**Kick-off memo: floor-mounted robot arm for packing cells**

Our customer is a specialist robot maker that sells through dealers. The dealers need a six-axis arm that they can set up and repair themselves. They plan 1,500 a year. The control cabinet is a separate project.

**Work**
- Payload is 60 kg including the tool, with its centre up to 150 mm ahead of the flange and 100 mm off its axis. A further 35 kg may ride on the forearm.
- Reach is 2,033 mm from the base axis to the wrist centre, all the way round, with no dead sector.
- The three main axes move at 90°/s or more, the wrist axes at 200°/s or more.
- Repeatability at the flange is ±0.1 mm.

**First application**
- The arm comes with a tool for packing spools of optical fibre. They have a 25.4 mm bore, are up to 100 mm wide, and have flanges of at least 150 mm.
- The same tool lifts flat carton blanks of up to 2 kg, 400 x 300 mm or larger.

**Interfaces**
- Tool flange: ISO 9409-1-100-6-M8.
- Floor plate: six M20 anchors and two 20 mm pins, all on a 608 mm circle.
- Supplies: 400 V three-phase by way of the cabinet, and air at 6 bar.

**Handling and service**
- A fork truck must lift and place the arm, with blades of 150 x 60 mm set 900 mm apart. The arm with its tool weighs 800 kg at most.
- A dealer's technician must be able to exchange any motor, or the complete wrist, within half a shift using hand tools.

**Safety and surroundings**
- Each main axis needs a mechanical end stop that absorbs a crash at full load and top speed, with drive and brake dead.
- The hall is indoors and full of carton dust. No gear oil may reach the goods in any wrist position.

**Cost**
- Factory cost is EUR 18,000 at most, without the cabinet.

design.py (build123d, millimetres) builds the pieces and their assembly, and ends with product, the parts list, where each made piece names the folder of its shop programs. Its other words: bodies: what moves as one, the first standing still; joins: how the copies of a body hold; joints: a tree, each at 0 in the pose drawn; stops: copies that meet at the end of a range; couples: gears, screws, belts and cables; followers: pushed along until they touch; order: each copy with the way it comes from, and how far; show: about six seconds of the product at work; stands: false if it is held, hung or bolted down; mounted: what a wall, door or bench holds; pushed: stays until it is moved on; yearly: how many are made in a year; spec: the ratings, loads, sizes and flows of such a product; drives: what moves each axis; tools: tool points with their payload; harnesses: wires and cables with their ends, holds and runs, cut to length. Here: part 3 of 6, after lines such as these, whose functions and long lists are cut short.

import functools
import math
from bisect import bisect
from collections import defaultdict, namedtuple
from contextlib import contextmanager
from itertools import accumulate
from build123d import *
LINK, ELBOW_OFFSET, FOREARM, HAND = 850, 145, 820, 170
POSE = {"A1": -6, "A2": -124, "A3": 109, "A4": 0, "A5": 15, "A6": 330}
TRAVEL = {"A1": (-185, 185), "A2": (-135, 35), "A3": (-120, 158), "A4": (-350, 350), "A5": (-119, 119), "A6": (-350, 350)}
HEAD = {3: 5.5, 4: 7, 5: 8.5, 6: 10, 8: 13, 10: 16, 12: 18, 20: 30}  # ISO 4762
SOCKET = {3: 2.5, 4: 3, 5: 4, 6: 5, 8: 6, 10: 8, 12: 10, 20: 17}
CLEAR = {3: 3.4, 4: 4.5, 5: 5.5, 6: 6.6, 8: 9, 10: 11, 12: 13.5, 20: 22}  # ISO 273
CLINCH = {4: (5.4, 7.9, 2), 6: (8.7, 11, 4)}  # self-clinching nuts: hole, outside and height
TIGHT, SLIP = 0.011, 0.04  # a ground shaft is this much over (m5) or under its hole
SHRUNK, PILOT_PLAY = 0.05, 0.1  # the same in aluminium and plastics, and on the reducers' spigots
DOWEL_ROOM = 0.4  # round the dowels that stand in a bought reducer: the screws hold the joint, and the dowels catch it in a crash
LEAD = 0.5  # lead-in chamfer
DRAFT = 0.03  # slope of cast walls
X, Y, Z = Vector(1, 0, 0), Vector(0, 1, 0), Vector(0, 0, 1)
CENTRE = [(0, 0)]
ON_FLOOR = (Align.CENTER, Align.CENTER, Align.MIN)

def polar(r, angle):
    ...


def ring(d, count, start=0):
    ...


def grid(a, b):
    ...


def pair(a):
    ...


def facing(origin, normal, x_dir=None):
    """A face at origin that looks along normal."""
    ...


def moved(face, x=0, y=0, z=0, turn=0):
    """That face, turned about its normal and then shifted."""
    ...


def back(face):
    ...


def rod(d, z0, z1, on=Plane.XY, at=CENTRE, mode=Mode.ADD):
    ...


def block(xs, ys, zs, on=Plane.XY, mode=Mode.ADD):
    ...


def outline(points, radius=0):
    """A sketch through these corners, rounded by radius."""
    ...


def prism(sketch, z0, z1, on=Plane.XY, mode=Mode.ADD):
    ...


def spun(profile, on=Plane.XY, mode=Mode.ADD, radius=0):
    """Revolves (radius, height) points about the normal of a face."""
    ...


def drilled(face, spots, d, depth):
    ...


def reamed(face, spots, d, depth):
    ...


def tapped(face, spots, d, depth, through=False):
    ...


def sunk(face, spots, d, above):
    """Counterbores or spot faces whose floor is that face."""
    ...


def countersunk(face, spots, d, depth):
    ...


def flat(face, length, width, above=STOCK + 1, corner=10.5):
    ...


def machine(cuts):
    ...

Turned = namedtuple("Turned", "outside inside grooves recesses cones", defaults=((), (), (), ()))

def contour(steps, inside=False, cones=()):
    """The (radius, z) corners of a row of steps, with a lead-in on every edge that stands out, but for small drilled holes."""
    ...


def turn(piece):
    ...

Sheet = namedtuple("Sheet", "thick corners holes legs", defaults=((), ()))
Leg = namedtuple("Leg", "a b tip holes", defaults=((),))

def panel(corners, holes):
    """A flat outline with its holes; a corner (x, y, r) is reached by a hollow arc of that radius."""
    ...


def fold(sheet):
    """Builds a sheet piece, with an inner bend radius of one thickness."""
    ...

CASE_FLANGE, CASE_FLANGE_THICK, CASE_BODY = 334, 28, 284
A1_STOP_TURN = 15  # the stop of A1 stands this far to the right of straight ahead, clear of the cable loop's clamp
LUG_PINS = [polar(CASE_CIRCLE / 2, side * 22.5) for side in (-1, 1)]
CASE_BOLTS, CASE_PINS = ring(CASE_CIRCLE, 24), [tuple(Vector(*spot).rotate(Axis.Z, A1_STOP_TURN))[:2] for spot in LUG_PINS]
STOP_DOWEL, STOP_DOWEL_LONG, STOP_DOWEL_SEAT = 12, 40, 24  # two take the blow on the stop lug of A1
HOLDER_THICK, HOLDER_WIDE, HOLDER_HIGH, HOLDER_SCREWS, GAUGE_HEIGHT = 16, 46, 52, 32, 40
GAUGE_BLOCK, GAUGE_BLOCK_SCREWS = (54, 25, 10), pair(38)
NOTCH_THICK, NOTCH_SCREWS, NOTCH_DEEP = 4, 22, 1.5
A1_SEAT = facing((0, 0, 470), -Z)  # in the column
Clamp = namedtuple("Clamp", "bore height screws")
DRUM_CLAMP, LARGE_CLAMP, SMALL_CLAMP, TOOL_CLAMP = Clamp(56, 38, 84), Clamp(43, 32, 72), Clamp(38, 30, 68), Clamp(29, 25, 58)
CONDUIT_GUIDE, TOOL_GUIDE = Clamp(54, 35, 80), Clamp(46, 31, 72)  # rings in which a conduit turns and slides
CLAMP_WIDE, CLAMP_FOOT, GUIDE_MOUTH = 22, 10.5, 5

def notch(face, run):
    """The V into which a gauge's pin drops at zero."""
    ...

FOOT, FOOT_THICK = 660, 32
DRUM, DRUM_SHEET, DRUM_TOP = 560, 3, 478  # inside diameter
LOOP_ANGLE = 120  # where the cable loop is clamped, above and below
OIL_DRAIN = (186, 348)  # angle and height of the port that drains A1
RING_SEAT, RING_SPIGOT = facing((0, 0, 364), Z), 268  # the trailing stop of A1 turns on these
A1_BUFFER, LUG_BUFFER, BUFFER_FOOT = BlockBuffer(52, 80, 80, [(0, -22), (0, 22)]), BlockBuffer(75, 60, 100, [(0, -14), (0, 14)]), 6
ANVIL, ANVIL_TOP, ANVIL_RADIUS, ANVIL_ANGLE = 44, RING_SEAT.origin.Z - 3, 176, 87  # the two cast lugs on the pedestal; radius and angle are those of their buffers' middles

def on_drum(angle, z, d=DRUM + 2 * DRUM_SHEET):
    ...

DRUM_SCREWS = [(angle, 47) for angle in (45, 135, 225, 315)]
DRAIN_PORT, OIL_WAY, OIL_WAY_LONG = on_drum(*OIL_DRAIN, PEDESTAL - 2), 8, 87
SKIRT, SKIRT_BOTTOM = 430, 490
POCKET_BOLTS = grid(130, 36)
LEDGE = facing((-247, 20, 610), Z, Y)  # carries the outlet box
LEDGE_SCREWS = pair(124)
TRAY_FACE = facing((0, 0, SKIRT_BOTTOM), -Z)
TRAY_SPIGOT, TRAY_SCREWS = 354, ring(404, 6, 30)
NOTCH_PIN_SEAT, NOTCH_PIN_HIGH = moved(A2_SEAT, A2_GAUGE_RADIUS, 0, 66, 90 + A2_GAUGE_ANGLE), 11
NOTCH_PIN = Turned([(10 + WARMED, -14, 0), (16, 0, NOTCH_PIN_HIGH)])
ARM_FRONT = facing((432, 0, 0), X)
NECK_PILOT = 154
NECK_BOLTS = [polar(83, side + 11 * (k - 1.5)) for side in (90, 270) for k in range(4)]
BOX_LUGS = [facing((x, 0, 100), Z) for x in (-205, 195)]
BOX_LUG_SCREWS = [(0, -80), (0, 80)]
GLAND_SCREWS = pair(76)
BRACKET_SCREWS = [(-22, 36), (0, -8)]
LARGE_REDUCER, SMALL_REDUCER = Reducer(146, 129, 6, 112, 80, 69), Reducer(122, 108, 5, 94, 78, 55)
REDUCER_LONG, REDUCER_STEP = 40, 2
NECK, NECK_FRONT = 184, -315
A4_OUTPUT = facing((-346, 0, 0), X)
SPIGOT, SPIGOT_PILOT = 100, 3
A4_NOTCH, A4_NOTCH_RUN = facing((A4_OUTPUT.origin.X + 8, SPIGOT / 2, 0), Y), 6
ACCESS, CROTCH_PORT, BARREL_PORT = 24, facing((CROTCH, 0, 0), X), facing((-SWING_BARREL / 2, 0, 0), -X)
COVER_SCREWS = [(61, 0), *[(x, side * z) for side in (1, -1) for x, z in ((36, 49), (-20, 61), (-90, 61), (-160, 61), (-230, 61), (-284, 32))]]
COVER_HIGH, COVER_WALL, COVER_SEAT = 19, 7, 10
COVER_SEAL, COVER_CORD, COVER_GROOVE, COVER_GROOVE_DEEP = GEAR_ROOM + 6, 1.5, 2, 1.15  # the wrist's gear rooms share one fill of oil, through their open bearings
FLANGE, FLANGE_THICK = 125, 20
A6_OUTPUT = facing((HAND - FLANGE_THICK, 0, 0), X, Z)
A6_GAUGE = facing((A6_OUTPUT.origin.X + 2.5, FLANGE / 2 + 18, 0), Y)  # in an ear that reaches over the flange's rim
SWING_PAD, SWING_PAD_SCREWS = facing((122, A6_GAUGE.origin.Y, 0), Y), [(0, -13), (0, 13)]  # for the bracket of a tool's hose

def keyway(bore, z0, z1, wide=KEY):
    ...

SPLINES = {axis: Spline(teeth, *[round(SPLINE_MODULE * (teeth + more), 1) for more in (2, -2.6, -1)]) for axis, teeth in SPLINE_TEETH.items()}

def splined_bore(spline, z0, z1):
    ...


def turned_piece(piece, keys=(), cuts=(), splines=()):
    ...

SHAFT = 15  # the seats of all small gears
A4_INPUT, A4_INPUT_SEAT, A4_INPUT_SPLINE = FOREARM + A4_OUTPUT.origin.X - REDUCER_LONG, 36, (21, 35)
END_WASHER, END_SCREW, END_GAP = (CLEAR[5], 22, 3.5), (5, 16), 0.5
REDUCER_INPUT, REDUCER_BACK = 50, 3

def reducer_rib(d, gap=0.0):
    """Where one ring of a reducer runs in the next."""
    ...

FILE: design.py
def make_wrist_reducer_input(axis):
    splined = (A4_INPUT_SPLINE[0] - 1 - REDUCER_LONG, -4)
    bores = [(A4_INPUT_SEAT, -REDUCER_LONG, splined[0]), (SPLINES[axis].bore, *splined)] if axis == "A4" else [(SHAFT, -REDUCER_LONG, -4)]
    with BuildPart() as hub:
        spun([(REDUCER_INPUT / 2, -REDUCER_LONG), *reducer_rib(REDUCER_INPUT), (REDUCER_INPUT / 2, -4), *contour(bores, True)[::-1]])
        splined_bore(SPLINES[axis], *splined) if axis == "A4" else keyway(SHAFT, -REDUCER_LONG, 0)
    return hub.part


# ---------------------------------------------------------------- wrist neck and tool flange, along their axes
NECK_REAR = ARM_FRONT.origin.X - FOREARM
NECK_SEAT = A4_OUTPUT.origin.X - REDUCER_STEP
NECK_HEADS = NECK_REAR + 47
NECK_SEAL = (110, 130, 12)
# The seal's lip runs on this hardened, ground sleeve, which is shrunk on the wrist body's spigot
SEAL_SLEEVE = Turned([(NECK_SEAL[0], NECK_FRONT - 16, NECK_FRONT + 2)], [(SPIGOT - PILOT_PLAY, NECK_FRONT - 16, NECK_FRONT + 2)], cones=[(NECK_SEAL[0], NECK_FRONT - 16, 1.5, 4)])
WRIST_NECK = Turned([(NECK_PILOT - 1.6 * PILOT_PLAY, NECK_REAR - 6, NECK_REAR), (NECK, NECK_REAR, NECK_FRONT)],
                    [(LARGE_REDUCER.outside, NECK_REAR - 6, NECK_SEAT), (114, NECK_SEAT, NECK_FRONT - NECK_SEAL[2]), (NECK_SEAL[1], NECK_FRONT - NECK_SEAL[2], NECK_FRONT)])
GAUGE_REACH = 18  # the gauges of A1, A2 and A4 are this much longer than the others
NECK_GAUGE = facing((SPIGOT / 2 + 19 + GAUGE_REACH, 0, A4_NOTCH.origin.X), X)
NECK_CUTS = [tapped(facing((0, 0, NECK_SEAT), -Z), ring(LARGE_REDUCER.circle, 12, 15), 6, 14), sunk(Plane.XY.offset(NECK_HEADS), NECK_BOLTS, 13.8, NECK_FRONT - NECK_HEADS),
             drilled(Plane.XY.offset(NECK_HEADS), NECK_BOLTS, CLEAR[8], NECK_HEADS - NECK_REAR), sunk(NECK_GAUGE, CENTRE, 28, NECK / 2 - NECK_GAUGE.origin.X), tapped(NECK_GAUGE, CENTRE, 12, 14 + GAUGE_REACH, True)]
# ISO 9409-1-100-6-M8
FLANGE_SCREWS, FLANGE_PIN, FLANGE_BORE = ring(100, 6, 30), [(50, 0)], 63
FLANGE_HEADS = 10
A6_NOTCH, A6_NOTCH_RUN = facing((0, -FLANGE / 2, A6_GAUGE.origin.X - A6_OUTPUT.origin.X), -Y, Z), 3
# Its closed floor, with an O-ring inside the screws, shuts in the oil that comes through the A6 reducer's input
FLANGE_RING = 61.5
TOOL_FLANGE = Turned([(FLANGE, -1.5, FLANGE_THICK)], [(SMALL_REDUCER.output + SLIP, -1.5, 0), (0, 0, FLANGE_THICK - 6), (FLANGE_BORE, FLANGE_THICK - 6, FLANGE_THICK)])
FLANGE_CUTS = [tapped(Plane.XY.offset(FLANGE_THICK), FLANGE_SCREWS, 8, 12.5), reamed(Plane.XY.offset(FLANGE_THICK), FLANGE_PIN, 8, 10),
               sunk(Plane.XY.offset(FLANGE_HEADS), ring(SMALL_REDUCER.bolts, 12, 15), 11, FLANGE_THICK - FLANGE_HEADS), drilled(Plane.XY.offset(FLANGE_HEADS), ring(SMALL_REDUCER.bolts, 12, 15), CLEAR[6], FLANGE_HEADS)]


def make_wrist_neck():
    return turned_piece(WRIST_NECK, cuts=NECK_CUTS)


def make_tool_flange():
    with BuildPart() as flange:
        turn(TOOL_FLANGE)
        spun([(FLANGE_RING / 2 + u, v) for u, v in grid(COVER_GROOVE, 2 * COVER_GROOVE_DEEP)], mode=Mode.SUBTRACT)
        loft([*notch(A6_NOTCH, A6_NOTCH_RUN)], ruled=True, mode=Mode.SUBTRACT)
        machine(FLANGE_CUTS)
    return flange.part


def make_seal_sleeve():
    return turned_piece(SEAL_SLEEVE)


# ---------------------------------------------------------------- stops and zero gauges
# A1 turns more than once round, so its stop trails: a lug on the column takes a greased ring along by its dog,
# until the shoe under that dog meets a buffer on the pedestal, two degrees past the end of travel. The blow tips the ring against the anvil and the lug
TRAIL, STOP_PLATE, A1_LUG_THICK = 50, 25, 50  # degrees that the ring turns each way; thickness of the ring, and of the lug
STOP_RING, STOP_RING_WIDE, STOP_RING_ARC = 316, 410, 54  # it is wider over the shoe
DOG_LONG, DOG_WIDE, DOG_HIGH = 45, 40, 40
STOP_RING_SEAT = moved(RING_SEAT, turn=-A1_STOP_TURN)
DOG, A1_CASE_SEAT = moved(STOP_RING_SEAT, 168, 0, STOP_PLATE), moved(A1_SEAT, turn=180)
A1_LUG_SEAT = moved(A1_CASE_SEAT, z=CASE_FLANGE_THICK, turn=A1_STOP_TURN)
A1_LUG_REACH = 180 + TRAIL - TRAVEL["A1"][1] - 2  # degrees from the lug's middle to that of the dog which it pushes
A1_LUG_BOLTS, A1_CASE_BOLTS = [CASE_BOLTS[k] for k in range(-2, 3)], CASE_BOLTS[4:-1]
A1_LUG_CUTS = [sunk(Plane.XY.offset(STOP_PLATE), A1_LUG_BOLTS, 17, A1_LUG_THICK - STOP_PLATE), drilled(Plane.XY.offset(STOP_PLATE), A1_LUG_BOLTS, CLEAR[10], STOP_PLATE)]
A1_LUG_HOLES = [drilled(back(Plane.XY), LUG_PINS, STOP_DOWEL + DOWEL_ROOM, A1_LUG_THICK)]
GAUGE_BLOCK_TOP = Plane.XY.offset(GAUGE_BLOCK[2])
GAUGE_BLOCK_CUTS = [drilled(GAUGE_BLOCK_TOP, GAUGE_BLOCK_SCREWS, CLEAR[6], GAUGE_BLOCK[2]), tapped(GAUGE_BLOCK_TOP, CENTRE, 12, GAUGE_BLOCK[2], True)]
HOLDER_FACE = facing((0, HOLDER_THICK / 2, GAUGE_HEIGHT), Y)
HOLDER_CUTS = [drilled(Plane.XY.offset(HOLDER_HIGH), pair(HOLDER_SCREWS), CLEAR[6], HOLDER_HIGH), tapped(HOLDER_FACE, CENTRE, 12, HOLDER_THICK, True)]
NOTCH_LONG, NOTCH_WIDE, NOTCH_RUN = 34, 20, 8
NOTCH_CUTS = [countersunk(Plane.XY.offset(NOTCH_THICK), pair(NOTCH_SCREWS), 4, NOTCH_THICK)]
GAUGE_HEX, GAUGE_END, GAUGE_FLOOR, GAUGE_HEAD, GAUGE_KEEPER = 17, 16, -10, 4, 10
GAUGE_NOSE = 14  # M14 x 1, for the cap and for the mastering probe
GAUGE_CUTS = [tapped(Plane.XY.offset(GAUGE_END), CENTRE, 8, GAUGE_END - GAUGE_KEEPER + 2)]
GAUGE_CAP = Turned([(17, 9, GAUGE_END + 2)], [(GAUGE_NOSE, 9, GAUGE_END), (0, GAUGE_END, GAUGE_END + 2)])
GAUGE_SPRING, GAUGE_WIRE = 5.5, 0.5


def stop_ring_blank():
    wide, narrow = STOP_RING_WIDE / 2, STOP_RING / 2
    blend = STOP_RING_ARC + math.degrees(math.acos(narrow / wide))
    with BuildSketch() as blank:
        with BuildLine():
            ThreePointArc(polar(wide, -STOP_RING_ARC), (wide, 0), polar(wide, STOP_RING_ARC))
            ThreePointArc(polar(narrow, blend), (-narrow, 0), polar(narrow, -blend))
            for side in (-1, 1):
                Line(polar(wide, side * STOP_RING_ARC), polar(narrow, side * blend))
        make_face()
        Circle(RING_SPIGOT / 2 + 0.5, mode=Mode.SUBTRACT)
    return blank.sketch


def make_stop_ring():
    with BuildPart() as stop:
        prism(stop_ring_blank(), 0, STOP_PLATE)
    return stop.part


def make_stop_dog():
    with BuildPart() as dog:
        Box(DOG_LONG, DOG_WIDE, DOG_HIGH, align=ON_FLOOR)
    return dog.part


def segment(radii, reach, other):
    """Its ends lie flat on a block of the length other, whose middle is reach degrees away."""
    arcs = [[polar(r, side * (reach - math.degrees(math.asin(other / 2 / r)))) for side in (-1, 0, 1)] for r in radii]
    with BuildSketch() as blank:
        with BuildLine():
            for points in arcs:
                ThreePointArc(*points)
            for k in (0, 2):
                Line(arcs[0][k], arcs[1][k])
        make_face()
    return blank.sketch


def stop_lug_blank():
    return segment((CASE_BODY / 2 + 1.5, 196), A1_LUG_REACH, DOG_WIDE)


def stop_shoe_blank():
    return segment((151, 200), ANVIL_ANGLE - TRAIL, A1_BUFFER.long + DRAFT * A1_BUFFER.high)


def make_stop_shoe():
    with BuildPart() as shoe:
        prism(stop_shoe_blank(), 0, A1_BUFFER.high)
    return shoe.part


def make_stop_lug():
    with BuildPart() as lug:
        prism(stop_lug_blank(), 0, A1_LUG_THICK)
        machine(A1_LUG_CUTS + A1_LUG_HOLES)
    return lug.part


def make_gauge_block():
    with BuildPart() as holder:
        Box(*GAUGE_BLOCK, align=ON_FLOOR)
        machine(GAUGE_BLOCK_CUTS)
    return holder.part


def make_notch_pin():
    with BuildPart() as pin:
        turn(NOTCH_PIN)
        loft([*notch(Plane.XY.offset(NOTCH_PIN_HIGH), NOTCH_RUN)], ruled=True, mode=Mode.SUBTRACT)
    return pin.part


def make_gauge_holder():
    with BuildPart() as holder:
        Box(HOLDER_WIDE, HOLDER_THICK, HOLDER_HIGH, align=ON_FLOOR)
        machine(HOLDER_CUTS)
    return holder.part


def make_notch_plate():
    with BuildPart() as plate:
        Box(NOTCH_LONG, NOTCH_WIDE, NOTCH_THICK, align=ON_FLOOR)
        loft([*notch(Plane.XY.offset(NOTCH_THICK), NOTCH_RUN)], ruled=True, mode=Mode.SUBTRACT)
        machine(NOTCH_CUTS)
    return plate.part


def gauge_body(reach=0):
    return Turned([(12, -GAUGE_END - reach, 0), (20, 0, 6), (GAUGE_NOSE, 6, GAUGE_END)], [(3.1, -GAUGE_END - reach, GAUGE_FLOOR - reach), (6, GAUGE_FLOOR - reach, GAUGE_END)], [(9.5, -3, 0), (12.5, 6, 8)])


def gauge_pin(reach=0):
    return Turned([(3, -GAUGE_END - reach, GAUGE_HEAD - reach), (5.9, GAUGE_HEAD - reach, GAUGE_KEEPER), (3, GAUGE_KEEPER, GAUGE_END - 1)], cones=[(3, -GAUGE_END - reach, 1.2, 1.2)])


def make_gauge_cartridge(reach=0):
    with BuildPart() as cartridge:
        turn(gauge_body(reach))
        hexagon(GAUGE_HEX, -GAUGE_END - reach, GAUGE_END, Mode.INTERSECT)
        machine(GAUGE_CUTS)
    return cartridge.part


def make_long_gauge_cartridge():
    return make_gauge_cartridge(GAUGE_REACH)


def make_gauge_keeper():
    """A hollow screw, which keeps the pin in when the cap is off."""
    with BuildPart() as keeper:
        turn(Turned([(8, GAUGE_KEEPER, GAUGE_END)]))
        hexagon(4, GAUGE_KEEPER, GAUGE_END, Mode.SUBTRACT)
    return keeper.part


def make_gauge_pin():
    return turned_piece(gauge_pin())


def make_long_gauge_pin():
    return turned_piece(gauge_pin(GAUGE_REACH))


def make_gauge_cap():
    return turned_piece(GAUGE_CAP)


def make_gauge_spring():
    with BuildPart() as spring:
        rod(GAUGE_SPRING, 0, GAUGE_HEAD - GAUGE_FLOOR)
        rod(GAUGE_SPRING - 2 * GAUGE_WIRE, 0, GAUGE_HEAD - GAUGE_FLOOR, mode=Mode.SUBTRACT)
    return spring.part


# ---------------------------------------------------------------- standard parts
STUD = 13  # M8, on buffers and the conduit stub
PLUGS = {16: (21, 12), 30: (36, 6)}  # collar and length of thread
ACCESS_LONG = 12
NUTS = {6: (10, 5.2), 8: (13, 6.8), 10: (16, 8.4), 12: (18, 10.8), 22: (27, 8), 50: (60, 6)}  # across flats and height
TOOTH_WASHER, WASHER = (8.4, 15, 0.8), (8.4, 16, 1.6)  # DIN 6798 and ISO 7089


def hexagon(across, z0, z1, mode=Mode.ADD):
    prism(outline(ring(across / math.cos(math.pi / 6), 6)), z0, z1, mode=mode)

def make_screw(d, length):
    r = HEAD[d] / 2
    with BuildPart() as screw:
        spun([(0, -length), (d / 2 - 0.5, -length), (d / 2, 0.5 - length), (d / 2, 0), (r, 0), (r, 0.9 * d), (r - 0.1 * d, d), (0, d)])
        hexagon(SOCKET[d], 0.45 * d, d, Mode.SUBTRACT)
    return screw.part


def make_button_screw(d, length):
    """ISO 7380."""
    head = [(r * (d + 4.5) / 2, z * d) for r, z in ((1, 0), (1, 0.08), (0.9, 0.22), (0.7, 0.4), (0.45, 0.55), (0, 0.55))]
    with BuildPart() as screw:
        spun([(0, -length), (d / 2 - 0.6, -length), (d / 2, 0.6 - length), (d / 2, 0), *head])
        hexagon(d - 2, 0.22 * d, d, Mode.SUBTRACT)
    return screw.part


def make_countersunk_screw(d, length):
    """ISO 10642."""
    with BuildPart() as screw:
        spun([(0, -length), (0.4 * d, -length), (d / 2, 0.1 * d - length), (d / 2, -0.62 * d), (1.12 * d, 0), (0, 0)])
        hexagon((d + 1) / 2, -0.45 * d, 0, Mode.SUBTRACT)
    return screw.part


def make_end_washer():
    with BuildPart() as washer:
        rod(END_WASHER[1], 0, END_WASHER[2])
        machine([countersunk(Plane.XY.offset(END_WASHER[2]), CENTRE, END_SCREW[0], END_WASHER[2])])
    return washer.part


def make_access_plug():
    with BuildPart() as plug:
        turn(Turned([(ACCESS, -ACCESS_LONG, 0)]))
        hexagon(12, -7.5, 0, Mode.SUBTRACT)
    return plug.part


def make_nut(d):
    with BuildPart() as nut:
        hexagon(NUTS[d][0], 0, NUTS[d][1])
        Hole(d / 2)
    return nut.part


def make_lock_nut():
    """ISO 7040, M6."""
    with BuildPart() as nut:
        hexagon(NUTS[6][0], 0, NUTS[6][1])
        spun([(0, NUTS[6][1]), (4.7, NUTS[6][1]), (4, 7), (0, 7)])
        Hole(3)
    return nut.part


def make_washer(bore, outside, thick):
    with BuildPart() as washer:
        rod(outside, 0, thick)
        Hole(bore / 2)
    return washer.part


def make_bush(bore, outside, long):
    return turned_piece(Turned([(outside, 0, long)], [(bore, 0, long)], cones=[(d, z, (outside - bore) / 8, 1) for d in (bore, outside) for z in (0, long)]))


def make_earth_stud():
    return turned_piece(Turned([(8, -EARTH_STUD_LONG, 0)]))


def make_clinch_nut(d):
    hole, outside, high = CLINCH[d]
    with BuildPart() as nut:
        spun([(d / 2, -0.9), (hole / 2, -0.9), (hole / 2, 0), (outside / 2, 0), (outside / 2, high), (d / 2, high)])
    return nut.part


def make_dowel(d, length):
    with BuildPart() as dowel:
        rod(d, 0, length)
        chamfer(dowel.edges().filter_by(GeomType.CIRCLE), d / 10)
    return dowel.part


def make_o_ring(d, cord):
    with BuildPart() as seal:
        Torus(d / 2, cord / 2)
    return seal.part


def make_lip_seal(bore, outside, wide):
    r, big = bore / 2 - 0.4, outside / 2 + 0.15
    with BuildPart() as seal:
        spun([(big - LEAD, 0), (big, LEAD), (big, wide), (r + 1.5, wide), (r, 2), (r + 1, 0.5), (r + 3, 0.5), (r + 3, wide - 2), (big - 2, wide - 2), (big - 2, 0)])
    return seal.part


def make_screw_plug(d, slotted=False):
    collar, long = PLUGS[d]
    with BuildPart() as plug:
        turn(Turned([(d, -long, 0), (collar, 0, 3.5)]))
        block((-collar / 2, collar / 2), (-1.25, 1.25), (1, 3.5), mode=Mode.SUBTRACT) if slotted else hexagon(8, -2, 3.5, Mode.SUBTRACT)
    return plug.part


def make_buffer(d, length):
    return turned_piece(Turned([(8, -STUD, 0), (d, 0, length)]))


def make_block_buffer(size):
    with BuildPart() as buffer:
        prism(outline(grid(size.wide, size.high), 4), 0, size.long)
        heads = Plane.XY.offset(BUFFER_FOOT)
        machine([sunk(heads, size.screws, HEAD[6] + 1, size.long), drilled(heads, size.screws, CLEAR[6], BUFFER_FOOT)])
    return buffer.part


def make_belt_plug():
    with BuildPart() as plug:
        spun([(20, -11), (21.5, -11), (22.4, -9), (22.4, 0), (28.5, 0), (28.5, 1.5), (26, 3), (0, 3), (0, 1), (20, 1)])
    return plug.part


def make_clamp(size, mouth=0):
    """The conduit runs along y; a guide has rounded mouths."""
    middle = facing((0, 0, size.height), Y)
    with BuildPart() as clamp:
        prism(outline(grid(size.screws + 14, CLAMP_WIDE), 4), 0, CLAMP_FOOT)
        rod(size.bore + 13, -CLAMP_WIDE / 2, CLAMP_WIDE / 2, middle)
        block((-8, 8), (-CLAMP_WIDE / 2, CLAMP_WIDE / 2), (size.height, size.height + size.bore / 2 + 10))  # its latch
        rod(size.bore, -CLAMP_WIDE, CLAMP_WIDE, middle, mode=Mode.SUBTRACT)
        if mouth:
            fillet(clamp.edges().filter_by(GeomType.CIRCLE).filter_by(lambda edge: math.isclose(edge.radius, size.bore / 2)), mouth)
        rod(CLEAR[6], 0, CLAMP_FOOT, at=pair(size.screws), mode=Mode.SUBTRACT)
    return clamp.part


# ---------------------------------------------------------------- drum and junction box
DRUM_OUT = DRUM / 2 + DRUM_SHEET
SEAM, SEAM_GAP = 193, 0.2  # degrees
SEAM_SCREWS = [(SEAM + side * 6, z) for side in (-1, 1) for z in (392, 432)]
STRAP_THICK, STRAP_ANGLE, STRAP_LOW, STRAP_HIGH = 6, 20, 372, 452
STRAP_CUTS = [tapped(on_drum(*at, DRUM), CENTRE, 6, STRAP_THICK, True) for at in SEAM_SCREWS]
SPARE_SCREW = (278, 447)
# From a banjo elbow on the port, the pipe leaves the drum's far side between the hatch and the junction box, 316 above the foot. A spanner holds it by two flats
BANJO, BANJO_MOUTH, PIPE_RING = 26, facing((0, 30, 18), Y), (16.2, 22, 1.5)
PIPE, PIPE_LONG, PIPE_FLATS = 25, 230, 22
PIPE_ROOT = Plane(DRAIN_PORT.location * BANJO_MOUTH.offset(PIPE_RING[2]).location)
PIPE_SLOT = (OIL_DRAIN[0] - 55.3, OIL_DRAIN[1], 7.4, PIPE + 2)  # angle, height, degrees wide and high
DRAIN_PIPE = Turned([(16, -12, 0), (PIPE, 0, PIPE_LONG)], [(OIL_WAY, -12, PIPE_LONG)], [(13.7, -2, 0)])
PIPE_FLAT_CUTS = [flat(facing((side * PIPE_FLATS / 2, 0, PIPE_LONG - 5), X * side), 50, 22, (PIPE - PIPE_FLATS) / 2) for side in (-1, 1)]
PIPE_CUTS = [tapped(Plane.XY.offset(PIPE_LONG), CENTRE, 16, 15)]
# The cable loop and its two clamps are reached through a hatch in the far side
WINDOW_FROM, WINDOW_ANGLE, WINDOW_LOW, WINDOW_HIGH = 25, 96, 78, 452
HATCH_THICK, HATCH_LAP, HATCH_LAP_ANGLE = 2, 20, 4
HATCH = (WINDOW_LOW - HATCH_LAP, WINDOW_HIGH + HATCH_LAP, WINDOW_FROM - HATCH_LAP_ANGLE, WINDOW_ANGLE + 2 * HATCH_LAP_ANGLE)
HATCH_SCREWS = [(WINDOW_FROM - HATCH_LAP_ANGLE / 2 + (WINDOW_ANGLE + HATCH_LAP_ANGLE) * column / 3, WINDOW_LOW - HATCH_LAP / 2 + (WINDOW_HIGH - WINDOW_LOW + HATCH_LAP) * row / 2)
                for row in range(3) for column in range(4) if row != 1 or column in (0, 3)]
HATCH_THREADS = [tapped(on_drum(*at), CENTRE, 5, DRUM_SHEET, True) for at in HATCH_SCREWS]
# The junction box is welded shut at its corners and all round to the drum, which is its inner wall. Cables pass that wall in split grommets
Grommet = namedtuple("Grommet", "angle z hole bore")
GROMMETS, GROMMET_LIP = {"Power": Grommet(186.8, 226, 50, 33), "Resolver": Grommet(173.4, 180, 32, 17), "Earth": Grommet(185, 155, 16, 5)}, 3
JUNCTION = facing((-375, 0, 226), X)  # the outside of its rear wall, looking in
JUNCTION_WIDE, JUNCTION_HIGH, BOX_SHEET = 360, 192, 2
LID_AT, LID_SCREWS, LID_WINDOW = 80, grid(146, 112), (118, 96)
LID_GAP = 2  # its gasket is squeezed to this
SOCKET_SCREWS, SOCKET_WINDOWS = {"motor": grid(170, 78), "data": grid(32, 130)}, {"motor": (112, 35), "data": (35, 112)}  # inserts of size 24 B; the motor's lies level
EARTH_STUD, EARTH_STUD_LONG, LUG_THICK = (-120, -68), 40, 1  # through the rear wall
ROOF_SCREWS = [(x, -168) for x in (-268, -242)]  # two spare fixings, at the roof's near corner
BASE_SOCKETS = {"motor": -50, "data": 110}
LID_FACES = [Plane(JUNCTION.from_local_coords((side * JUNCTION_WIDE / 2, 0, LID_AT)), Z, Y * side) for side in (-1, 1)]
BOARD_LONG, BOARD_WIDE, BOARD_THICK, BOARD_SCREWS, STANDOFF, STANDOFF_HOLE = 108, 86, 1.6, grid(98, 76), 8, 4.2
LID = Sheet(BOX_SHEET, grid(168, 136), [(*spot, CLEAR[6]) for spot in LID_SCREWS])
BOARD_LID = LID._replace(holes=LID.holes + [(*spot, STANDOFF_HOLE) for spot in BOARD_SCREWS])
LID_GASKET = Sheet(3, LID.corners, [*LID.holes, (0, 0, *LID_WINDOW)])
# A partition shuts the 400 V side off from the resolver board and its cables. On its bare, masked seat a clamp closes round the six motor cables' screens
PARTITION_FACE, PARTITION_HIGH = facing((JUNCTION.origin.X + BOX_SHEET, 12, JUNCTION.origin.Z), -Y), JUNCTION_HIGH / 2 - BOX_SHEET - 0.1
SCREEN_CLAMP, SCREEN_CLAMP_HIGH, SCREEN_SEAT = Clamp(GROMMETS["Power"].bore, 45, 48), 64, facing((73, 0, BOX_SHEET), Z, Y)
PARTITION = Sheet(BOX_SHEET, [(x, side * (PARTITION_HIGH - less)) for side in (-1, 1) for x, less in ((0, 2), (2, 0), (-PARTITION_FACE.origin.X - DRUM_OUT - 0.3, 0))[::-side]],
                  [(SCREEN_SEAT.origin.X, v, CLINCH[6][0]) for v, _ in pair(SCREEN_CLAMP.screws)])


def to_drum(y):
    """How far the drum lies from the junction box's rear wall."""
    return -JUNCTION.origin.X - math.sqrt((DRUM_OUT + 0.1) ** 2 - y * y)


def junction_sheet():
    corners = grid(JUNCTION_WIDE - 4 * BOX_SHEET, JUNCTION_HIGH - 4 * BOX_SHEET)
    (wide, high), root = [half + BOX_SHEET - 0.1 for half in corners[0]], 2 * BOX_SHEET  # the legs meet corner to corner
    hollow = [(wide, root), (wide, to_drum(wide)), (-wide, to_drum(wide), DRUM_OUT + 0.1), (-wide, root)]
    side = [(high, root), (high, to_drum(wide)), (-high, to_drum(wide)), (-high, root)]
    window = [(0, LID_AT, *LID_WINDOW), *[(u, LID_AT + v, CLINCH[6][0]) for u, v in LID_SCREWS]]
    roof = [(-y, x - JUNCTION.origin.X, CLINCH[6][0]) for x, y in ROOF_SCREWS]
    holes = [hole for kind, y in BASE_SOCKETS.items() for hole in ((y, 0, *SOCKET_WINDOWS[kind]), *[(y + u, v, CLINCH[4][0]) for u, v in SOCKET_SCREWS[kind]])]
    return Sheet(BOX_SHEET, corners, [*holes, (*EARTH_STUD, TOOTH_WASHER[0])], [Leg(*corners[:2], hollow, roof), Leg(*corners[2:], hollow), Leg(*corners[1:3], side, window), Leg(corners[3], corners[0], side, window)])


def curved_sheet(inner, thick, z0, z1, start, angle, mode=Mode.ADD):
    revolve(Plane.XZ.rotated((0, 0, start)) * outline([(inner, z0), (inner + thick, z0), (inner + thick, z1), (inner, z1)]), Axis.Z, angle, mode=mode)


def make_drum():
    with BuildPart() as drum:
        curved_sheet(DRUM / 2, DRUM_SHEET, FOOT_THICK, DRUM_TOP, SEAM + SEAM_GAP / 2, 360 - SEAM_GAP)
        curved_sheet(DRUM / 2 - 1, DRUM_SHEET + 2, WINDOW_LOW, WINDOW_HIGH, WINDOW_FROM, WINDOW_ANGLE, Mode.SUBTRACT)
        angle, z, wide, high = PIPE_SLOT
        curved_sheet(DRUM / 2 - 1, DRUM_SHEET + 2, z - high / 2, z + high / 2, angle - wide / 2, wide, Mode.SUBTRACT)
        machine([drilled(on_drum(*at), CENTRE, CLEAR[6], DRUM_SHEET + 1) for at in [*DRUM_SCREWS, *SEAM_SCREWS, SPARE_SCREW]])
        machine([drilled(on_drum(angle, z), CENTRE, d, 2 * DRUM_SHEET) for angle, z, d, *_ in GROMMETS.values()])
        machine([cut._replace(depth=DRUM_SHEET + 1) for cut in HATCH_THREADS])
    return drum.part


def make_drum_hatch():
    with BuildPart() as hatch:
        curved_sheet(DRUM_OUT, HATCH_THICK, *HATCH)
        machine([drilled(on_drum(*at).offset(HATCH_THICK), CENTRE, CLEAR[6], HATCH_THICK + 1) for at in HATCH_SCREWS])
    return hatch.part


def make_grommet(size):
    """As it lies in the drum's wall, on +x."""
    face = on_drum(0, 0)
    with BuildPart() as grommet:
        for inner in (DRUM / 2 - GROMMET_LIP, DRUM_OUT):
            curved_sheet(inner, GROMMET_LIP, -size.hole, size.hole, -10, 20)
        rod(size.hole, -DRUM_SHEET - 2, 1, face)
        spun([(r, z) for r, way in ((size.bore / 2, 1), (size.hole / 2 + min(size.hole / 8, 5), -1)) for z in (-20, 20)[::way]], face, Mode.INTERSECT)
    return grommet.part


def make_drain_pipe():
    return turned_piece(DRAIN_PIPE, cuts=PIPE_FLAT_CUTS + PIPE_CUTS)


def make_drain_elbow():
    """Banjo body, hollow screw and its two sealing rings."""
    high = 2 * BANJO_MOUTH.origin.Z
    with BuildPart() as elbow:
        turn(Turned([(16, -12, 0), (BANJO, 0, high)]))
        hexagon(22, high, high + 7)
        block((-PIPE / 2, PIPE / 2), (-PIPE / 2, PIPE / 2), (-BANJO_MOUTH.origin.Y, 0), BANJO_MOUTH)
        machine([drilled(back(Plane.XY.offset(-12)), CENTRE, OIL_WAY + 1, high), drilled(BANJO_MOUTH, CENTRE, OIL_WAY, BANJO_MOUTH.origin.Y), tapped(BANJO_MOUTH, CENTRE, 16, 13, True)])
    return elbow.part


def make_seam_strap():
    with BuildPart() as strap:
        curved_sheet(DRUM / 2 - STRAP_THICK, STRAP_THICK, STRAP_LOW, STRAP_HIGH, SEAM - STRAP_ANGLE / 2, STRAP_ANGLE)
        machine([cut._replace(depth=STRAP_THICK + 1) for cut in STRAP_CUTS])
    return strap.part


def sheet_piece(sheet, cuts=()):
    with BuildPart() as piece:
        fold(sheet)
        if cuts:
            machine(cuts)
    return piece.part


def make_junction_box():
    return sheet_piece(junction_sheet())


def make_partition():
    return sheet_piece(PARTITION)


def make_screen_clamp():
    with BuildPart() as clamp:
        prism(outline(grid(SCREEN_CLAMP.screws + 16, 16), 3), 0, SCREEN_CLAMP_HIGH)
        rod(SCREEN_CLAMP.bore, -CLAMP_WIDE, CLAMP_WIDE, facing((0, 0, SCREEN_CLAMP.height), Y), mode=Mode.SUBTRACT)
        rod(CLEAR[6], 0, SCREEN_CLAMP_HIGH, at=pair(SCREEN_CLAMP.screws), mode=Mode.SUBTRACT)
    return clamp.part


def make_junction_lid():
    return sheet_piece(LID)


def make_board_lid():
    return sheet_piece(BOARD_LID)


def make_lid_gasket():
    return sheet_piece(LID_GASKET)


def make_resolver_board():
    with BuildPart() as board:
        Box(BOARD_LONG, BOARD_WIDE, BOARD_THICK, align=ON_FLOOR)
        rod(3.2, 0, BOARD_THICK, at=BOARD_SCREWS, mode=Mode.SUBTRACT)
    return board.part


def make_standoff():
    with BuildPart() as standoff:
        rod(STANDOFF_HOLE, 0, STANDOFF)
        Hole(1.5)
    return standoff.part


SOCKET_FLANGE, SOCKET_HOUSING = 9, 28
Hood = namedtuple("Hood", "long wide top gland turn")  # gland: its diameter, its height over the wall and its end below the middle; turn: 90 if the hood lies level
HOODS = {"motor": Hood(216, 68, 144, (44, 80, 62), 90), "data": Hood(120, 43, 92, (28, 66, 84), 0)}
HOOD_SEAM, HOOD_RIM = 116, 8  # under the lid of the motor cable's hood; round its sunk panels


def hood_frame(kind):
    """Its y runs along the hood."""
    return moved(Plane.XY, turn=HOODS[kind].turn)


def make_base_socket(kind):
    """Bulkhead housing with its insert and two locking levers."""
    size, frame = HOODS[kind], hood_frame(kind)
    half, side = size.long / 2, Plane(frame.origin, frame.y_dir, frame.x_dir)
    with BuildPart() as socket:
        prism(outline(grid(*[2 * v + 12 for v in SOCKET_SCREWS[kind][0]]), 5), 0, SOCKET_FLANGE)
        prism(outline(grid(size.wide, size.long), 6), 0, SOCKET_HOUSING, frame)
        prism(outline(grid(*[v - 1.5 for v in SOCKET_WINDOWS[kind]]), 4), -14, SOCKET_HOUSING + 12)
        for end in (-1, 1):
            rod(9, -size.wide / 2 - 5.5, size.wide / 2 + 5.5, side, [(end * (half + 15), SOCKET_HOUSING + 6), (end * (half - 9), 20)])
            for x in (-size.wide / 2 - 3.5, size.wide / 2):
                prism(outline([(end * (half - 16), 11), (end * (half + 20), 18), (end * (half + 20), SOCKET_HOUSING + 12), (end * (half - 16), SOCKET_HOUSING + 5)], 4), x, x + 3.5, side)
            for x in (-size.wide / 2 - 1.5, size.wide / 2 - 0.5):  # the levers' catches
                block((x, x + 2), sorted((end * (half - 14), end * (half - 7))), (SOCKET_HOUSING + 2, SOCKET_HOUSING + 4), frame)
        rod(CLEAR[4], 0, SOCKET_FLANGE, at=SOCKET_SCREWS[kind], mode=Mode.SUBTRACT)
    return socket.part


def hood_mouth(kind):
    """The cable gland toward -y, the room for the socket's insert, and the grooves that the levers catch in."""
    size = HOODS[kind]
    d, z, reach = size.gland
    rod(d - 4, reach - 34, reach, facing((0, 0, z), -Y))
    prism(outline(ring(d / math.cos(math.pi / 6), 6)), reach - 16, reach - 4, facing((0, 0, z), -Y))
    prism(outline(grid(*[v - 1.5 for v in SOCKET_WINDOWS[kind]]), 4), SOCKET_HOUSING, SOCKET_HOUSING + 12, mode=Mode.SUBTRACT)
    for x in (-size.wide / 2 - 1.5, size.wide / 2 - 0.5):
        block((x, x + 2), (6 - size.long / 2, size.long / 2 - 6), (SOCKET_HOUSING + 2, SOCKET_HOUSING + 5), hood_frame(kind), Mode.SUBTRACT)


def make_motor_plug():
    """A wide hood with a screwed lid, and a sunk panel in each face."""
    long, wide, top = HOODS["motor"][:3]
    with BuildPart() as hood:
        prism(outline(grid(long - 3, wide - 3), 6), SOCKET_HOUSING, top - 6)
        for z0, z1 in ((SOCKET_HOUSING, HOOD_SEAM - 1), (HOOD_SEAM + 1, top)):
            prism(outline(grid(long, wide), 6), z0, z1)
        fillet(hood.faces().sort_by(Axis.Z)[-1].edges(), 3)
        for z0, z1 in ((SOCKET_HOUSING + 14, HOOD_SEAM - HOOD_RIM), (HOOD_SEAM + HOOD_RIM, top - 6)):
            for way, across, out in ((Y, long, wide), (-Y, long, wide), (X, wide, long), (-X, wide, long)):
                prism(outline(grid(z1 - z0, across - 3 * HOOD_RIM), 3), -2, 0, facing(way * out / 2 + Z * (z0 + z1) / 2, way, Z), Mode.SUBTRACT)
        for spot in grid(long - 20, wide - 20):
            screw = moved(Plane.XY, *spot, top)
            spun([(HEAD[4] / 2, 0), (5, 0), (5, -4), (HEAD[4] / 2, -4)], screw, Mode.SUBTRACT)
            block((-4, 4), (-0.5, 0.5), (-1.5, 0), screw, Mode.SUBTRACT)
        hood_mouth("motor")
    return hood.part


def make_data_plug():
    """A narrow hood whose upper end slopes."""
    long, wide, top = HOODS["data"][:3]
    with BuildPart() as hood:
        prism(outline(grid(wide, long), 6), SOCKET_HOUSING, SOCKET_HOUSING + 14)
        prism(outline([(1 - long / 2, SOCKET_HOUSING + 8), (long / 2 - 1, SOCKET_HOUSING + 8), (long / 2 - 1, SOCKET_HOUSING + 16), (long / 2 - 18, top), (3 - long / 2, top)], 3), 1 - wide / 2, wide / 2 - 1, Plane.YZ)
        hood_mouth("data")
    return hood.part


# ---------------------------------------------------------------- what turns with the column above the drum
PLATE, BRACKET_THICK = 6, 4
COVER_RADIUS = 296
OUTLET_REAR, OUTLET_NEAR, OUTLET_FAR = -321, -70, 130
OUTLET = facing((OUTLET_REAR, (OUTLET_NEAR + OUTLET_FAR) / 2, SKIRT_BOTTOM + 1), X)
GLAND_THREAD, GLAND_STUB, GLAND_HOLE = 50, 11, 50.5  # EN 60423, M50
OUTLET_GLAND = facing((-254, OUTLET_NEAR, 540), -Y)
SLOT_RADIUS, SLOT_WIDE, SLOT_FROM, SLOT_ANGLE = 247, 66, 156, 26  # the conduit's way down
LOOP_CLAMP = back(moved(facing((0, 0, SKIRT_BOTTOM - PLATE), Z), 227, turn=LOOP_ANGLE))
A1_NOTCH = back(moved(Plane.XY, 319, 0, SKIRT_BOTTOM - PLATE, 160))
TRAY_CLAMP = moved(facing((-20, -264, SKIRT_BOTTOM + PLATE), Z), turn=250)
TRAY_FIXINGS = [polar(256, angle) for angle in (212, 245, 292)]
TRAY_EDGE = [(-316, -76), (-143, -281), (87, -303), (138, -280), (168, -236)]
COVER_TOP = back(TRAY_FACE)
HOSE_STAY_SEAT, HOSE_STAY_SCREWS = moved(COVER_TOP, turn=-61), [(238, 62), (274, 54)]
HOSE_STAY_EAR = Leg((449, 0), (537, 0), [(44, 50), (-32, 90), (-44, 70)])
HOSE_STAY = Sheet(PLATE, [(226, 38), (300, 38), (435, 8), HOSE_STAY_EAR.a, HOSE_STAY_EAR.b, (537, 26), (226, 82)], [(*spot, CLEAR[6]) for spot in HOSE_STAY_SCREWS], [HOSE_STAY_EAR])
HOSE_STAY_CLAMP = moved(facing((493, -2 * PLATE, 58), -Y), turn=-28)
HOSE_STAY_CUTS = [tapped(HOSE_STAY_CLAMP, pair(SMALL_CLAMP.screws), 6, PLATE, True)]
BASE_COVER_CUTS = [tapped(COVER_TOP, TRAY_FIXINGS, 6, PLATE, True), tapped(LOOP_CLAMP, pair(DRUM_CLAMP.screws), 6, PLATE, True), tapped(A1_NOTCH, pair(NOTCH_SCREWS), 4, PLATE, True),
                   tapped(HOSE_STAY_SEAT, HOSE_STAY_SCREWS, 6, PLATE, True)]
TRAY_CUTS = [tapped(TRAY_CLAMP, pair(LARGE_CLAMP.screws), 6, PLATE, True)]
# The bracket of the A1 gauge is a cranked strip: a foot on the junction box, a level deck, a leaning neck, and the tab that carries the gauge.
Run = namedtuple("Run", "corners holes bend")  # a flat stretch from y = 0 onward, and the degrees by which the next is folded up from it
BRACKET_FOOT, BRACKET_DECK, BRACKET_LEAN, BRACKET_TAB = 50, 106, 65, 32
BRACKET_HIGH, BRACKET_GAUGE = 119, (0, 18)  # from the roof to the tab's underside; the gauge's place on the tab
NECK_RISE = BRACKET_HIGH - BRACKET_FOOT - BRACKET_THICK * (4 - 3 * math.cos(math.radians(BRACKET_LEAN)))
BRACKET_NECK = NECK_RISE / math.sin(math.radians(BRACKET_LEAN))
GAUGE_BRACKET = [Run([(-70, 0), (-22, 0), (-22, BRACKET_FOOT - 14), (-4, BRACKET_FOOT - 14), (-4, BRACKET_FOOT), (-88, BRACKET_FOOT), (-88, BRACKET_FOOT - 14), (-70, BRACKET_FOOT - 14)], (), -90),
                 Run([(-88, 0), (-4, 0), (-4, BRACKET_DECK), (-88, BRACKET_DECK)], [(-60, 20, 11), (-48, 56, 11), (-60, 90, 11)], BRACKET_LEAN),
                 Run([(-88, 0), (-4, 0), (-4, 14), (14, BRACKET_NECK - 14), (14, BRACKET_NECK), (-16, BRACKET_NECK), (-36, 26), (-102, 18), (-102, 12)], (), -BRACKET_LEAN),
                 Run([(-16, 0), (14, 0), (14, BRACKET_TAB), (-16, BRACKET_TAB)], [(*BRACKET_GAUGE, 12.3)], 0)]


def run_end(run):
    """The length of a stretch, and the two ends of the edge at which it is folded."""
    length = max(y for _, y in run.corners)
    return length, *sorted(x for x, y in run.corners if y == length)


def cranked(runs, thick):
    """The underside of each stretch, and the axis of the bend at its end; the inner radius is one thickness."""
    face = Plane.XY
    for run in runs:
        pivot = Pos(0, run_end(run)[0], 2 * thick if run.bend > 0 else -thick)
        yield face, Axis((face.location * pivot).position, X)
        face = Plane(face.location * pivot * Rot(run.bend, 0, 0) * Pos(0, 0, -pivot.position.Z))


A1_GAUGE = back(moved([*cranked(GAUGE_BRACKET, BRACKET_THICK)][-1][0], *BRACKET_GAUGE))  # in the bracket
BRACKET = facing((A1_NOTCH.origin.X, A1_NOTCH.origin.Y + A1_GAUGE.origin.Z, JUNCTION.origin.Z + JUNCTION_HIGH / 2), -Y)


def make_gauge_bracket():
    with BuildPart() as bracket:
        for run, (face, axis) in zip(GAUGE_BRACKET, cranked(GAUGE_BRACKET, BRACKET_THICK)):
            length, left, right = run_end(run)
            prism(panel(run.corners, run.holes), 0, BRACKET_THICK, face)
            if run.bend:
                edge = Plane(face.from_local_coords((0, length)), X, -face.y_dir)
                revolve(edge * outline([(left, 0), (right, 0), (right, BRACKET_THICK), (left, BRACKET_THICK)]), axis if run.bend > 0 else -axis, abs(run.bend))
    return bracket.part


def base_cover_blank():
    with BuildSketch() as blank:
        Circle(COVER_RADIUS)
        add(outline([(OUTLET_REAR, OUTLET_NEAR), (0, OUTLET_NEAR), (0, OUTLET_FAR), (OUTLET_REAR, OUTLET_FAR)], 4))
        Circle(TRAY_SPIGOT / 2 + 0.5, mode=Mode.SUBTRACT)
        SlotArc(Edge.make_three_point_arc(*[polar(SLOT_RADIUS, SLOT_FROM + SLOT_ANGLE * k / 2) for k in range(3)]), SLOT_WIDE, mode=Mode.SUBTRACT)
        with Locations(*TRAY_SCREWS):
            Circle(CLEAR[6] / 2, mode=Mode.SUBTRACT)
    return blank.sketch


def make_hose_stay():
    return sheet_piece(HOSE_STAY, HOSE_STAY_CUTS)


def make_base_cover():
    with BuildPart() as cover:
        prism(base_cover_blank(), -PLATE, 0, COVER_TOP)
        machine(BASE_COVER_CUTS)
    return cover.part


def cable_tray_blank():
    inner = SKIRT / 2 + 3
    with BuildSketch() as blank:
        with BuildLine():
            ThreePointArc(*TRAY_EDGE[:3])
            ThreePointArc(*TRAY_EDGE[2:])
            Line(TRAY_EDGE[-1], polar(inner, 305))
            ThreePointArc(polar(inner, 305), polar(inner, 250), polar(inner, 200))
            Line(polar(inner, 200), TRAY_EDGE[0])
        make_face()
        with Locations(*TRAY_FIXINGS):
            Circle(CLEAR[6] / 2, mode=Mode.SUBTRACT)
    return blank.sketch


def make_cable_tray():
    with BuildPart() as tray:
        prism(cable_tray_blank(), 0, PLATE, COVER_TOP)
        machine(TRAY_CUTS)
    return tray.part


def outlet_sheet():
    half, high = (OUTLET_FAR - OUTLET_NEAR) / 2 - 2 * BOX_SHEET, LEDGE.origin.Z - OUTLET.origin.Z - BOX_SHEET
    corners = [(-half, 0), (half, 0), (half, high), (-half, high)]
    screws = [(OUTLET.origin.Y - LEDGE.origin.Y - u, LEDGE.origin.X - OUTLET_REAR, CLEAR[8]) for u, _ in LEDGE_SCREWS]
    gland = (OUTLET.origin.Z + high / 2 - OUTLET_GLAND.origin.Z, OUTLET_GLAND.origin.X - OUTLET_REAR, GLAND_HOLE)
    return Sheet(BOX_SHEET, corners, (), [Leg(*corners[2:], 88, screws), Leg(corners[3], corners[0], 113, [gland]), Leg(*corners[1:3], 136)])


def make_outlet_box():
    return sheet_piece(outlet_sheet())


GLAND_LONG, GLAND_FLANGE = 20, 6


def make_wall_gland(size):
    """Grips a conduit, and is held in a wall by its lock nut."""
    return turned_piece(Turned([(GLAND_THREAD, -GLAND_STUB, 0), (GLAND_THREAD + 8, 0, 5), (size.bore + 11, 5, 14)], [(size.bore, -GLAND_STUB, 14)]))


def make_flange_gland():
    with BuildPart() as gland:
        turn(Turned([(62 - 0.2, -8, 0), (92, 0, GLAND_FLANGE), (64, GLAND_FLANGE, GLAND_LONG)], [(LARGE_CLAMP.bore, -8, GLAND_LONG)]))
        rod(CLEAR[6], 0, GLAND_FLANGE, at=GLAND_SCREWS, mode=Mode.SUBTRACT)
    return gland.part


def make_conduit_stub():
    """An open length of corrugated conduit on an end fitting."""
    ribs = [(r, 12 + 4 * k + z) for k in range(20) for r, z in ((22.5, 0), (22.5, 2), (21, 2.4), (21, 3.6))]
    with BuildPart() as stub:
        spun([(0, -STUD), (4, -STUD), (4, 0), (15, 0), (22.5, 6), *ribs, (22.5, 92), (22.5, 94), (19, 94), (19, 10), (0, 10)])
    return stub.part


# ---------------------------------------------------------------- fork pockets, on their pads: y up, z outward
POCKET_PLATE = Sheet(12, grid(170, 84), [(*spot, CLEAR[12]) for spot in POCKET_BOLTS])
Tube = namedtuple("Tube", "wide high wall radius long")
POCKET_STAY, POCKET_TUBE = Tube(80, 50, 5, 8, 185), Tube(180, 100, 5, 8, 240)
POCKET_OUT, POCKET_UNDERSIDE = 450, 662  # the middle of each pocket, from A1
POCKET_SADDLE, SADDLE_OUT = Sheet(12, grid(104, 160)), 430  # spreads the stay's pull over the pocket's floor: 140 MPa at twice the robot's weight


def box_tube(tube, cuts=()):
    with BuildPart() as piece:
        with BuildSketch():
            RectangleRounded(tube.wide, tube.high, tube.radius)
            add(outline(grid(tube.wide - 2 * tube.wall, tube.high - 2 * tube.wall), max(tube.radius - tube.wall, 0)), mode=Mode.SUBTRACT)
        extrude(amount=tube.long)
        if cuts:
            machine(cuts)
    return piece.part


def make_pocket_plate():
    return sheet_piece(POCKET_PLATE)


def make_pocket_saddle():
    return sheet_piece(POCKET_SADDLE)


def make_pocket_stay():
    return box_tube(POCKET_STAY)


def make_fork_pocket():
    return box_tube(POCKET_TUBE)


# ---------------------------------------------------------------- the box on the arm
SHELF_THICK = 3
SHELF = facing((-5, 0, BOX_LUGS[0].origin.Z + SHELF_THICK), Z)  # its top
BOX_SCREWS = [(face.origin.X - SHELF.origin.X, v) for face in BOX_LUGS for _, v in BOX_LUG_SCREWS]
SHELF_CLAMPS = [facing((x, 176, 0), Z, Y) for x in (110, -170)]  # on the shelf's far side
SHELF_HOLES = [(*spot, CLEAR[8]) for spot in BOX_SCREWS] + [(face.origin.X, u - face.origin.Y, CLEAR[6]) for face in SHELF_CLAMPS for u, _ in pair(SMALL_CLAMP.screws)]
BOX_SHELF = Sheet(SHELF_THICK, [(-225, -222), (225, -222), (225, 104), (165, 104), (165, 116), (-165, 116), (-165, 104), (-225, 104)], SHELF_HOLES, [Leg((165, 116), (-165, 116), 22)])
BOX_LONG, BOX_WIDE, BOX_RIM, BOX_TOP, BOX_WALL = 442, 250, 92, 148, 4
LID_POSTS = [(x, y) for x in (-207, -22, 207) for y in (-111, 111)]
LID_HEADS = BOX_RIM + 26
WARNING_PLATE, WARNING_FACE = Sheet(1, grid(160, 38)), facing((92, BOX_WIDE / 2, 121), Y, -X)  # on the lid's far side, from which the A2 and A3 motors are drawn
BOX_GLANDS = [facing((BOX_LONG / 2, -61, 60), X), facing((-BOX_LONG / 2, -45, 44), -X)]
TERMINALS, AIR_VALVE = facing((0, -58, BOX_WALL), Z), facing((0, 18, BOX_WALL), Z)
UNIT_SCREWS = [(0, -30), (0, 30)]
BOX_THREADS = [tapped(Plane.XY.offset(BOX_RIM), LID_POSTS, 4, 12), *[tapped(face.offset(10), UNIT_SCREWS, 4, 10.2) for face in (TERMINALS, AIR_VALVE)]]
HOSE_PLATE = Sheet(PLATE, [(-48, -62), (34, -62), (76, 8), (76, 56), (-48, 56)], [(*spot, CLEAR[6]) for spot in BRACKET_SCREWS])

HOSE_PLATE_GUIDE = moved(facing((28, 24, HOSE_PLATE.thick), Z), turn=-15)
HOSE_PLATE_CUTS = [tapped(HOSE_PLATE_GUIDE, pair(TOOL_GUIDE.screws), 6, HOSE_PLATE.thick, True)]
# A bracket stands on four screws of the wrist's far cover. The tool hose slides through a guide under its shelf, and is clamped on top
WRIST_PLATE_SCREWS, WRIST_PLATE_SPACER = [(x, y) for x, y in COVER_SCREWS if -240 < x < (-220 if y > 0 else -80)], (CLEAR[5], 10, COVER_HIGH - COVER_SEAT + 4)
WRIST_SHELF = Leg((-81, 9), (-205, 9), [(62, 124), (-12, 124), (-62, 56)])
WRIST_PLATE = Sheet(PLATE, [(-240, -70), (-81, -70), WRIST_SHELF.a, WRIST_SHELF.b, (-212, 9), (-220, 70), (-240, 70)], [(*spot, CLEAR[5]) for spot in WRIST_PLATE_SCREWS], [WRIST_SHELF])
WRIST_CLAMP = moved(facing((-160, WRIST_SHELF.a[1] + PLATE, 88), -Y), turn=-38)
WRIST_GUIDE = moved(facing((-121, WRIST_SHELF.a[1] + 2 * PLATE, 60), Y), turn=44)
WRIST_PLATE_CUTS = [tapped(WRIST_CLAMP, pair(TOOL_CLAMP.screws), 6, PLATE, True), tapped(back(WRIST_GUIDE).offset(PLATE), pair(TOOL_GUIDE.screws), 6, PLATE, True)]
# An angle on the swing housing clamps the hose once more, between A5 and A6
SWING_LEG = Leg((-10, 22), (-10, -22), [(22, 62), (46, 88), (46, 128), (-30, 116), (-30, 76), (-22, 62)])
SWING_ANGLE = Sheet(PLATE, [(14, -22), (14, 22), SWING_LEG.a, SWING_LEG.b], (), [SWING_LEG])
SWING_CLAMP = moved(facing((SWING_LEG.a[0] - 2 * PLATE, -8, 104), -X), turn=17)
SWING_ANGLE_CUTS = [drilled(Plane.XY.offset(PLATE), SWING_PAD_SCREWS, CLEAR[6], PLATE), tapped(SWING_CLAMP, pair(TOOL_CLAMP.screws), 6, PLATE, True)]


def make_swing_hose_angle():
    return sheet_piece(SWING_ANGLE, SWING_ANGLE_CUTS)


def make_wrist_hose_plate():
    return sheet_piece(WRIST_PLATE, WRIST_PLATE_CUTS)


def make_box_shelf():
    return sheet_piece(BOX_SHELF)


def make_hose_plate():
    return sheet_piece(HOSE_PLATE, HOSE_PLATE_CUTS)


def box_room(z0, z1):
    with BuildSketch() as room:
        RectangleRounded(BOX_LONG - 2 * BOX_WALL, BOX_WIDE - 2 * BOX_WALL, 6)
        with Locations(*LID_POSTS):
            RectangleRounded(28, 28, 10, mode=Mode.SUBTRACT)
    prism(room.sketch.faces().sort_by(SortBy.AREA)[-1], z0, z1, mode=Mode.SUBTRACT)


def make_arm_box():
    with BuildPart() as box:
        prism(outline(grid(BOX_LONG, BOX_WIDE), 9), 0, BOX_RIM)
        box_room(BOX_WALL, BOX_RIM)
        for side in (-1, 1):  # sunk panels between the posts
            for x0, x1 in ((-208, -26), (-16, 208)):
                prism(outline([(x0, 3), (x1, 3), (x1, BOX_RIM - 9), (x0, BOX_RIM - 9)], 2), -1.2, 1.2, facing((0, side * BOX_WIDE / 2, 0), -Y), Mode.SUBTRACT)
        for face in (TERMINALS, AIR_VALVE):
            rod(12, 0, 10, face, UNIT_SCREWS)
        machine([*BOX_THREADS, drilled(Plane.XY.offset(BOX_WALL), BOX_SCREWS, CLEAR[8], BOX_WALL), *[drilled(face, CENTRE, GLAND_HOLE, BOX_WALL) for face in BOX_GLANDS]])
    return box.part


def make_arm_box_lid():
    with BuildPart() as lid:
        prism(outline(grid(BOX_LONG, BOX_WIDE), 9), BOX_RIM, BOX_TOP)
        fillet(lid.faces().sort_by(Axis.Z)[-1].edges(), 4)
        prism(outline(grid(BOX_LONG + 3, BOX_WIDE + 3), 10), BOX_RIM, BOX_RIM + 6)
        box_room(BOX_RIM, BOX_TOP - BOX_WALL)
        with BuildSketch(Plane.XY.offset(LID_HEADS)):  # niches for the screws
            with Locations(*[(x + math.copysign(8, x) * (abs(x) > 100), y + math.copysign(8, y)) for x, y in LID_POSTS if abs(x) > 100]):
                RectangleRounded(36, 36, 8)
            with Locations(*[(x, y + math.copysign(8, y)) for x, y in LID_POSTS if abs(x) < 100]):
                RectangleRounded(20, 36, 8)
        extrude(amount=BOX_TOP, mode=Mode.SUBTRACT)
        rod(CLEAR[4], BOX_RIM, LID_HEADS, at=LID_POSTS, mode=Mode.SUBTRACT)
    return lid.part


def make_warning_plate():
    return sheet_piece(WARNING_PLATE)


UNIT_LONG, UNIT_FOOT, UNIT_PORT = 44, 3, 28
TERMINAL_SIZE, AIR_VALVE_SIZE = (48, 38), (30, 48)


def make_box_unit(wide, high):
    """The terminal block or the air valve: both have their ports toward -x and +x."""
    with BuildPart() as unit:
        Box(24, 72, UNIT_FOOT, align=ON_FLOOR)
        Box(UNIT_LONG, wide, high, align=ON_FLOOR)
        rod(CLEAR[4], 0, UNIT_FOOT, at=UNIT_SCREWS, mode=Mode.SUBTRACT)
    return unit.part


# ---------------------------------------------------------------- gripper, on the flange's face: y up, z forward
GRIPPER = facing((0, 0, 0), X)
ADAPTER_WIDE, ADAPTER_LOW, ADAPTER_HIGH, ADAPTER_THICK, ADAPTER_CORNER = 170, -122, 182, 12, 8
ADAPTER_BOLTS, ADAPTER_PIN = [[tuple(Vector(*spot).rotate(Axis.Z, 90 + POSE["A6"]))[:2] for spot in spots] for spots in (FLANGE_SCREWS, FLANGE_PIN)]
SPARE_SLOTS, SPARE_SLOT = [(x, -88) for x in (-20, 16, 52)], (40, 8)
PROFILE, PROFILE_AT, BAR, BAR_LONG, BAR_SPAN = 40, -77, 20, 260, 140
CUP_PITCH, CUP_SPAN, CUPS_AT = 42, 250, 195  # along a bar, across the gripper, and the middle of a pair from the bar's foot
BAR_HOLES = [CUPS_AT + CUP_PITCH * (k - 2.5) for k in range(4)]
CUP_HOLDER, CUP_HOLDER_OUT = (80, 70, 6), (CUP_SPAN - BAR_SPAN) / 2  # it reaches out from under its bar
HOLDER_FIXINGS, STEM_HOLES = [[(x, y) for y, _ in pair(CUP_PITCH)] for x, _ in pair(CUP_HOLDER_OUT)]
CUP_HOLDER_CUTS = [drilled(Plane.XY.offset(CUP_HOLDER[2]), spots, d, CUP_HOLDER[2]) for spots, d in ((HOLDER_FIXINGS, CLEAR[5]), (STEM_HOLES, 10.5))]
STEM_ABOVE, STEM_BELOW = 17, 14  # from the holder's underside
# The beam is a trough of an end plate, a floor and two cheeks, which rise behind the head. The valves stand in it.
BEAM_WIDE, BEAM_PLATE, BEAM_AT, BEAM_LONG = 80, 10, 117, 193  # BEAM_AT is the floor's top
GRIPPER_HEAD = Tube(100, 70, 8, 2, 205)
HEAD_LOW, HEAD_NOTCH, PIN_AT, CYLINDER_AT = 81, 41, 188, 249
CHEEK_LOW, CHEEK_HIGH, CHEEK_FOOT, CHEEK_TIP, CHEEKS = 41, HEAD_LOW + GRIPPER_HEAD.long - BEAM_AT, 47, 17, pair(BEAM_WIDE - BEAM_PLATE)
CHEEK = Sheet(BEAM_PLATE, [(0, 0), (BEAM_LONG, 0), (BEAM_LONG, CHEEK_HIGH), (BEAM_LONG - CHEEK_TIP, CHEEK_HIGH), (BEAM_LONG - CHEEK_FOOT, CHEEK_LOW), (0, CHEEK_LOW)])
CHEEK_FEET, CHEEK_ROOTS, CHEEK_TIES = (40, 110, 175), (10, 31), (28, 132)  # its screws: from the floor, from the end plate and from the head
CHEEK_CUTS = [tapped(facing((0, 0, BEAM_PLATE / 2), -Y), [(x, 0) for x in CHEEK_FEET], 5, 14), tapped(facing((0, 0, BEAM_PLATE / 2), -X), [(y, 0) for y in CHEEK_ROOTS], 5, 14),
              tapped(facing((BEAM_LONG, 0, BEAM_PLATE / 2), X), [(y, 0) for y in CHEEK_TIES], 5, 14)]
BEAM_HEADS = 4.5  # of plate under the sunk heads of those screws
REGULATOR_AT, VALVES_AT, VALVE_SCREWS = 36, 96, pair(24)
FLOOR_HEADS, FLOOR_SCREWS = facing((0, -BEAM_HEADS, 0), -Y), [(x, z) for x, _ in CHEEKS for z in CHEEK_FEET]
